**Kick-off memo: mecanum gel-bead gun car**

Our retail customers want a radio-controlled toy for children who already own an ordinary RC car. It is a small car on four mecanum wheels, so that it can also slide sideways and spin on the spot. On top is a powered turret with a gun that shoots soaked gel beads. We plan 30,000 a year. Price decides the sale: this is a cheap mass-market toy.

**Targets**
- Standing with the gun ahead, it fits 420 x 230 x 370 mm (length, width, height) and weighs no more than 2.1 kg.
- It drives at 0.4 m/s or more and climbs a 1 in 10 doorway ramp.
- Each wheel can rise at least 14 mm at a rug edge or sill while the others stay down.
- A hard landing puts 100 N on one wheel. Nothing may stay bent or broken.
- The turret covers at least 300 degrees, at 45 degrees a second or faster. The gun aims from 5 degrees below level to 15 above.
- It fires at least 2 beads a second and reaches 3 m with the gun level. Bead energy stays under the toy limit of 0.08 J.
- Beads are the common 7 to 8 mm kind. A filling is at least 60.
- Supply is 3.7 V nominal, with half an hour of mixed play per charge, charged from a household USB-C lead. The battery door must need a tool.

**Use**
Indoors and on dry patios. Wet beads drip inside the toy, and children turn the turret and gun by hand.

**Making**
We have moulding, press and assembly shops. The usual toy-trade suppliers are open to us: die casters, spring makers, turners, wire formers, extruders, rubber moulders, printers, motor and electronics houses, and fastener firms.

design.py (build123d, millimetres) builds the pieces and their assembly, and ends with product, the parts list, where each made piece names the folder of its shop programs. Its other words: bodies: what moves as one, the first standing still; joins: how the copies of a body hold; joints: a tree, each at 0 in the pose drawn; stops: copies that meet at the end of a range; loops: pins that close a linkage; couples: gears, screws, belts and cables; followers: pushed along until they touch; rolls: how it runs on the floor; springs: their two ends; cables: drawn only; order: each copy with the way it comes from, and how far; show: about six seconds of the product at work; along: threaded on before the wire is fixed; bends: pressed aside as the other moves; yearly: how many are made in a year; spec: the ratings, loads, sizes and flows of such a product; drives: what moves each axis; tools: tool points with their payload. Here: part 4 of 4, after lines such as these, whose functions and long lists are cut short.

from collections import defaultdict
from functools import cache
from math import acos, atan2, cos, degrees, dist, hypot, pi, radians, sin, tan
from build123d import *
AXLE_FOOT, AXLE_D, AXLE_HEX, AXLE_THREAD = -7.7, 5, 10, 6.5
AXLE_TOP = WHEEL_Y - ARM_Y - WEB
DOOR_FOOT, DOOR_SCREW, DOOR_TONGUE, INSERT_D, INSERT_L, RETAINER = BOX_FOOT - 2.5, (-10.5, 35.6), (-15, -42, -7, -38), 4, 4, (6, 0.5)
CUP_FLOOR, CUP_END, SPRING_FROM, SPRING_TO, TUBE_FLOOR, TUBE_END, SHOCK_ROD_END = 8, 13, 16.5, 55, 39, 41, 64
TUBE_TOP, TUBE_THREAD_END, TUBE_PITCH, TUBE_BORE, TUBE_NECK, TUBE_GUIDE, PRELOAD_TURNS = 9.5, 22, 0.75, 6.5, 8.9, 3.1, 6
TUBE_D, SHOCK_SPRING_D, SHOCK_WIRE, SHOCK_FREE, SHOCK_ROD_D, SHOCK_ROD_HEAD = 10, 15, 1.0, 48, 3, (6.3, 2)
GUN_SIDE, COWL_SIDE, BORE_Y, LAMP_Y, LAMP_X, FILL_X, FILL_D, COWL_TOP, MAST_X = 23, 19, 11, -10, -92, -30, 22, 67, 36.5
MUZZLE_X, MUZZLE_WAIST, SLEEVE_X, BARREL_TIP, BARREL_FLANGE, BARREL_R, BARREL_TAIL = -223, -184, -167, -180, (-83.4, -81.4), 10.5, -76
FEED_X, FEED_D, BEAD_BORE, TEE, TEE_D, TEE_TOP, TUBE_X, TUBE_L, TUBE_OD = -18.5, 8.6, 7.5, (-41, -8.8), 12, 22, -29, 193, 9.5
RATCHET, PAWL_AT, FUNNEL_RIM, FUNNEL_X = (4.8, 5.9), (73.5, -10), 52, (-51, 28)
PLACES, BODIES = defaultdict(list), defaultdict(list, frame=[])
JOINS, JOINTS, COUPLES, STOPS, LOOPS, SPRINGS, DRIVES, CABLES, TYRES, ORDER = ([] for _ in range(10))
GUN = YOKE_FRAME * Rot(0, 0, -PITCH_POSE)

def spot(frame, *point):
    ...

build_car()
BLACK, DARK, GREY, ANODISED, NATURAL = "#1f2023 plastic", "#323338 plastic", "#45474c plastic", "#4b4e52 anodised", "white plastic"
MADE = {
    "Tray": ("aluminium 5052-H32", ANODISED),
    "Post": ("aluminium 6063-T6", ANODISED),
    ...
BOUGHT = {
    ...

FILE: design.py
    "Retaining washer": {"bought": "self-holding retaining washer for M3, 6 x 0.5", "finish": NATURAL, "material": "PA6", "grams": 0.02,
                         "threads": [{"male": False, "d": 3, "pitch": 0.5, "from": [0, 0, 0], "to": [0, 0, RETAINER[1]]}]},
    "Pan screw M3 x 8": {"bought": "ISO7045 M3x8"},
    "Button screw M3 x 22": {"bought": "ISO7380 M3x22", "finish": "blackened steel"},
    "Pan screw M3 x 16": {"bought": "ISO7045 M3x16"},
    "Pan screw M3 x 18": {"bought": "ISO7045 M3x18"},
    "Lock nut M3": {"bought": "ISO10511 M3"},
    "Washer M3": {"bought": "ISO7089 M3"},
    "Tapping screw 2.2 x 6.5": {"bought": "TAPPING 2.2x6.5"},
    "Tapping screw 2.2 x 9.5": {"bought": "TAPPING 2.2x9.5"},
    "Tapping screw 2.2 x 19": {"bought": "TAPPING 2.2x19"},
    "Tapping screw 2.9 x 9.5": {"bought": "TAPPING 2.9x9.5"},
    "Tapping screw 2.9 x 13": {"bought": "TAPPING 2.9x13"},
}
PIECES = {name: {"folder": name.lower().replace(" ", "_"), "material": material, "finish": finish} for name, (material, finish) in MADE.items()} | BOUGHT
PIECES["Pawl"]["flexible"] = True
PIECES["Axle"]["threads"] = [{"male": False, "d": 3, "pitch": 0.5, "from": [0, 0, AXLE_TOP], "to": [0, 0, AXLE_TOP - AXLE_THREAD]}]
PIECES["Shock tube"]["threads"] = [{"male": True, "d": TUBE_D, "pitch": TUBE_PITCH, "from": [0, 0, TUBE_TOP], "to": [0, 0, TUBE_THREAD_END]}]
PIECES["Shock cap"]["threads"] = [{"male": False, "d": TUBE_D, "pitch": TUBE_PITCH, "from": [CUP_END, 0, 0], "to": [TUBE_TOP - 0.3, 0, 0]}]
PIECES["Shock collar"]["threads"] = [{"male": False, "d": TUBE_D, "pitch": TUBE_PITCH, "from": [0, 0, CUP_END], "to": [0, 0, SPRING_FROM + 1]}]

product = {
    "name": "Mecanum wheel gel-bead gun car",
    "yearly": 30000,
    "pieces": PIECES,
    "bodies": dict(BODIES),
    "joins": JOINS,
    "joints": JOINTS,
    "stops": STOPS,
    "loops": LOOPS,
    "couples": COUPLES,
    "followers": [{"joint": "piston", "between": ["Piston-1", "Sector gear-1"], "toward": -1}, {"joint": "tappet", "between": ["Tappet-1", "Sector gear-1"], "toward": -1}],
    "bends": [["Pawl-1", "Sector gear-1"]],
    "springs": SPRINGS,
    "rolls": {"along": [-1, 0, 0], "wheels": TYRES},
    "drives": DRIVES,
    "tools": [{"on": "Muzzle-1", "at": spot(GUN, MUZZLE_X, BORE_Y, 0), "payload_kg": 0}, {"on": "Funnel-1", "at": spot(GUN, FEED_X, FUNNEL_RIM, 0), "payload_kg": 0.04}],
    # VBAT: the 3.7 V 1300 mAh cell, through its own protection, the 8.5 A plug J1, the resettable 7 A fuse F1 and one pole of the rocker switch, which cuts every drive; 2.6 A mean, 8 A peak.
    # +3V3: from the cell through the 1 A fuse F2 and the other pole; U2 caps it at 3.3 V and the step-up stage U3 holds it there, 0.35 A, for the radio controller U1. It holds down to 2.5 V, and a full start leaves 2.9 V.
    # Charging: 5 V by USB-C to the charger module on J8, which feeds the cell through F2 at 0.65 A, two hours, and reads its thermistor on the third pole of J1. The cell stays in the car.
    # Wheel motors (1.4 A at stall): an H-bridge each, with an interlocking gate driver, behind a 0.5 A resettable fuse that a stall trips; sockets J2 to J5, a twin lead into each arm's tail.
    # Yaw motor (0.15 A): its own bridge, socket J6. Pitch motor (0.15 A): its own bridge, socket J7 pins 3 and 4.
    # Firing motor (2 A at stall): Q25 and a 0.75 A resettable fuse, J7 pins 5 and 6. Lamp (10 mA): Q26, J7 pins 1 and 2. These six wires climb through the turret gear.
    # Speaker: Q27, two soldered wires. The car has no brakes, encoders or sensors.
    # Main board and charger module are lacquered after soldering, with their contacts masked.
    "cables": CABLES,
    "order": ORDER,
    "show": [{"move": {"roll": 200}, "seconds": 1}, {"move": {"turret": 50, "gun": 16}, "seconds": 1}, {"light": True, "seconds": 0.2}, {"move": {"fire": 720}, "seconds": 0.85, "steady": True},
             {"move": {"turret": -45, "gun": -8}, "seconds": 1.7}, {"move": {"fire": 1440}, "seconds": 0.85, "steady": True}, {"move": {"turret": 0, "gun": 0, "roll": 0}, "seconds": 1}],
    "spec": {"size": [360, 200, 345], "grams": 1900, "volts": 3.7, "run_hours": 0.5},
}
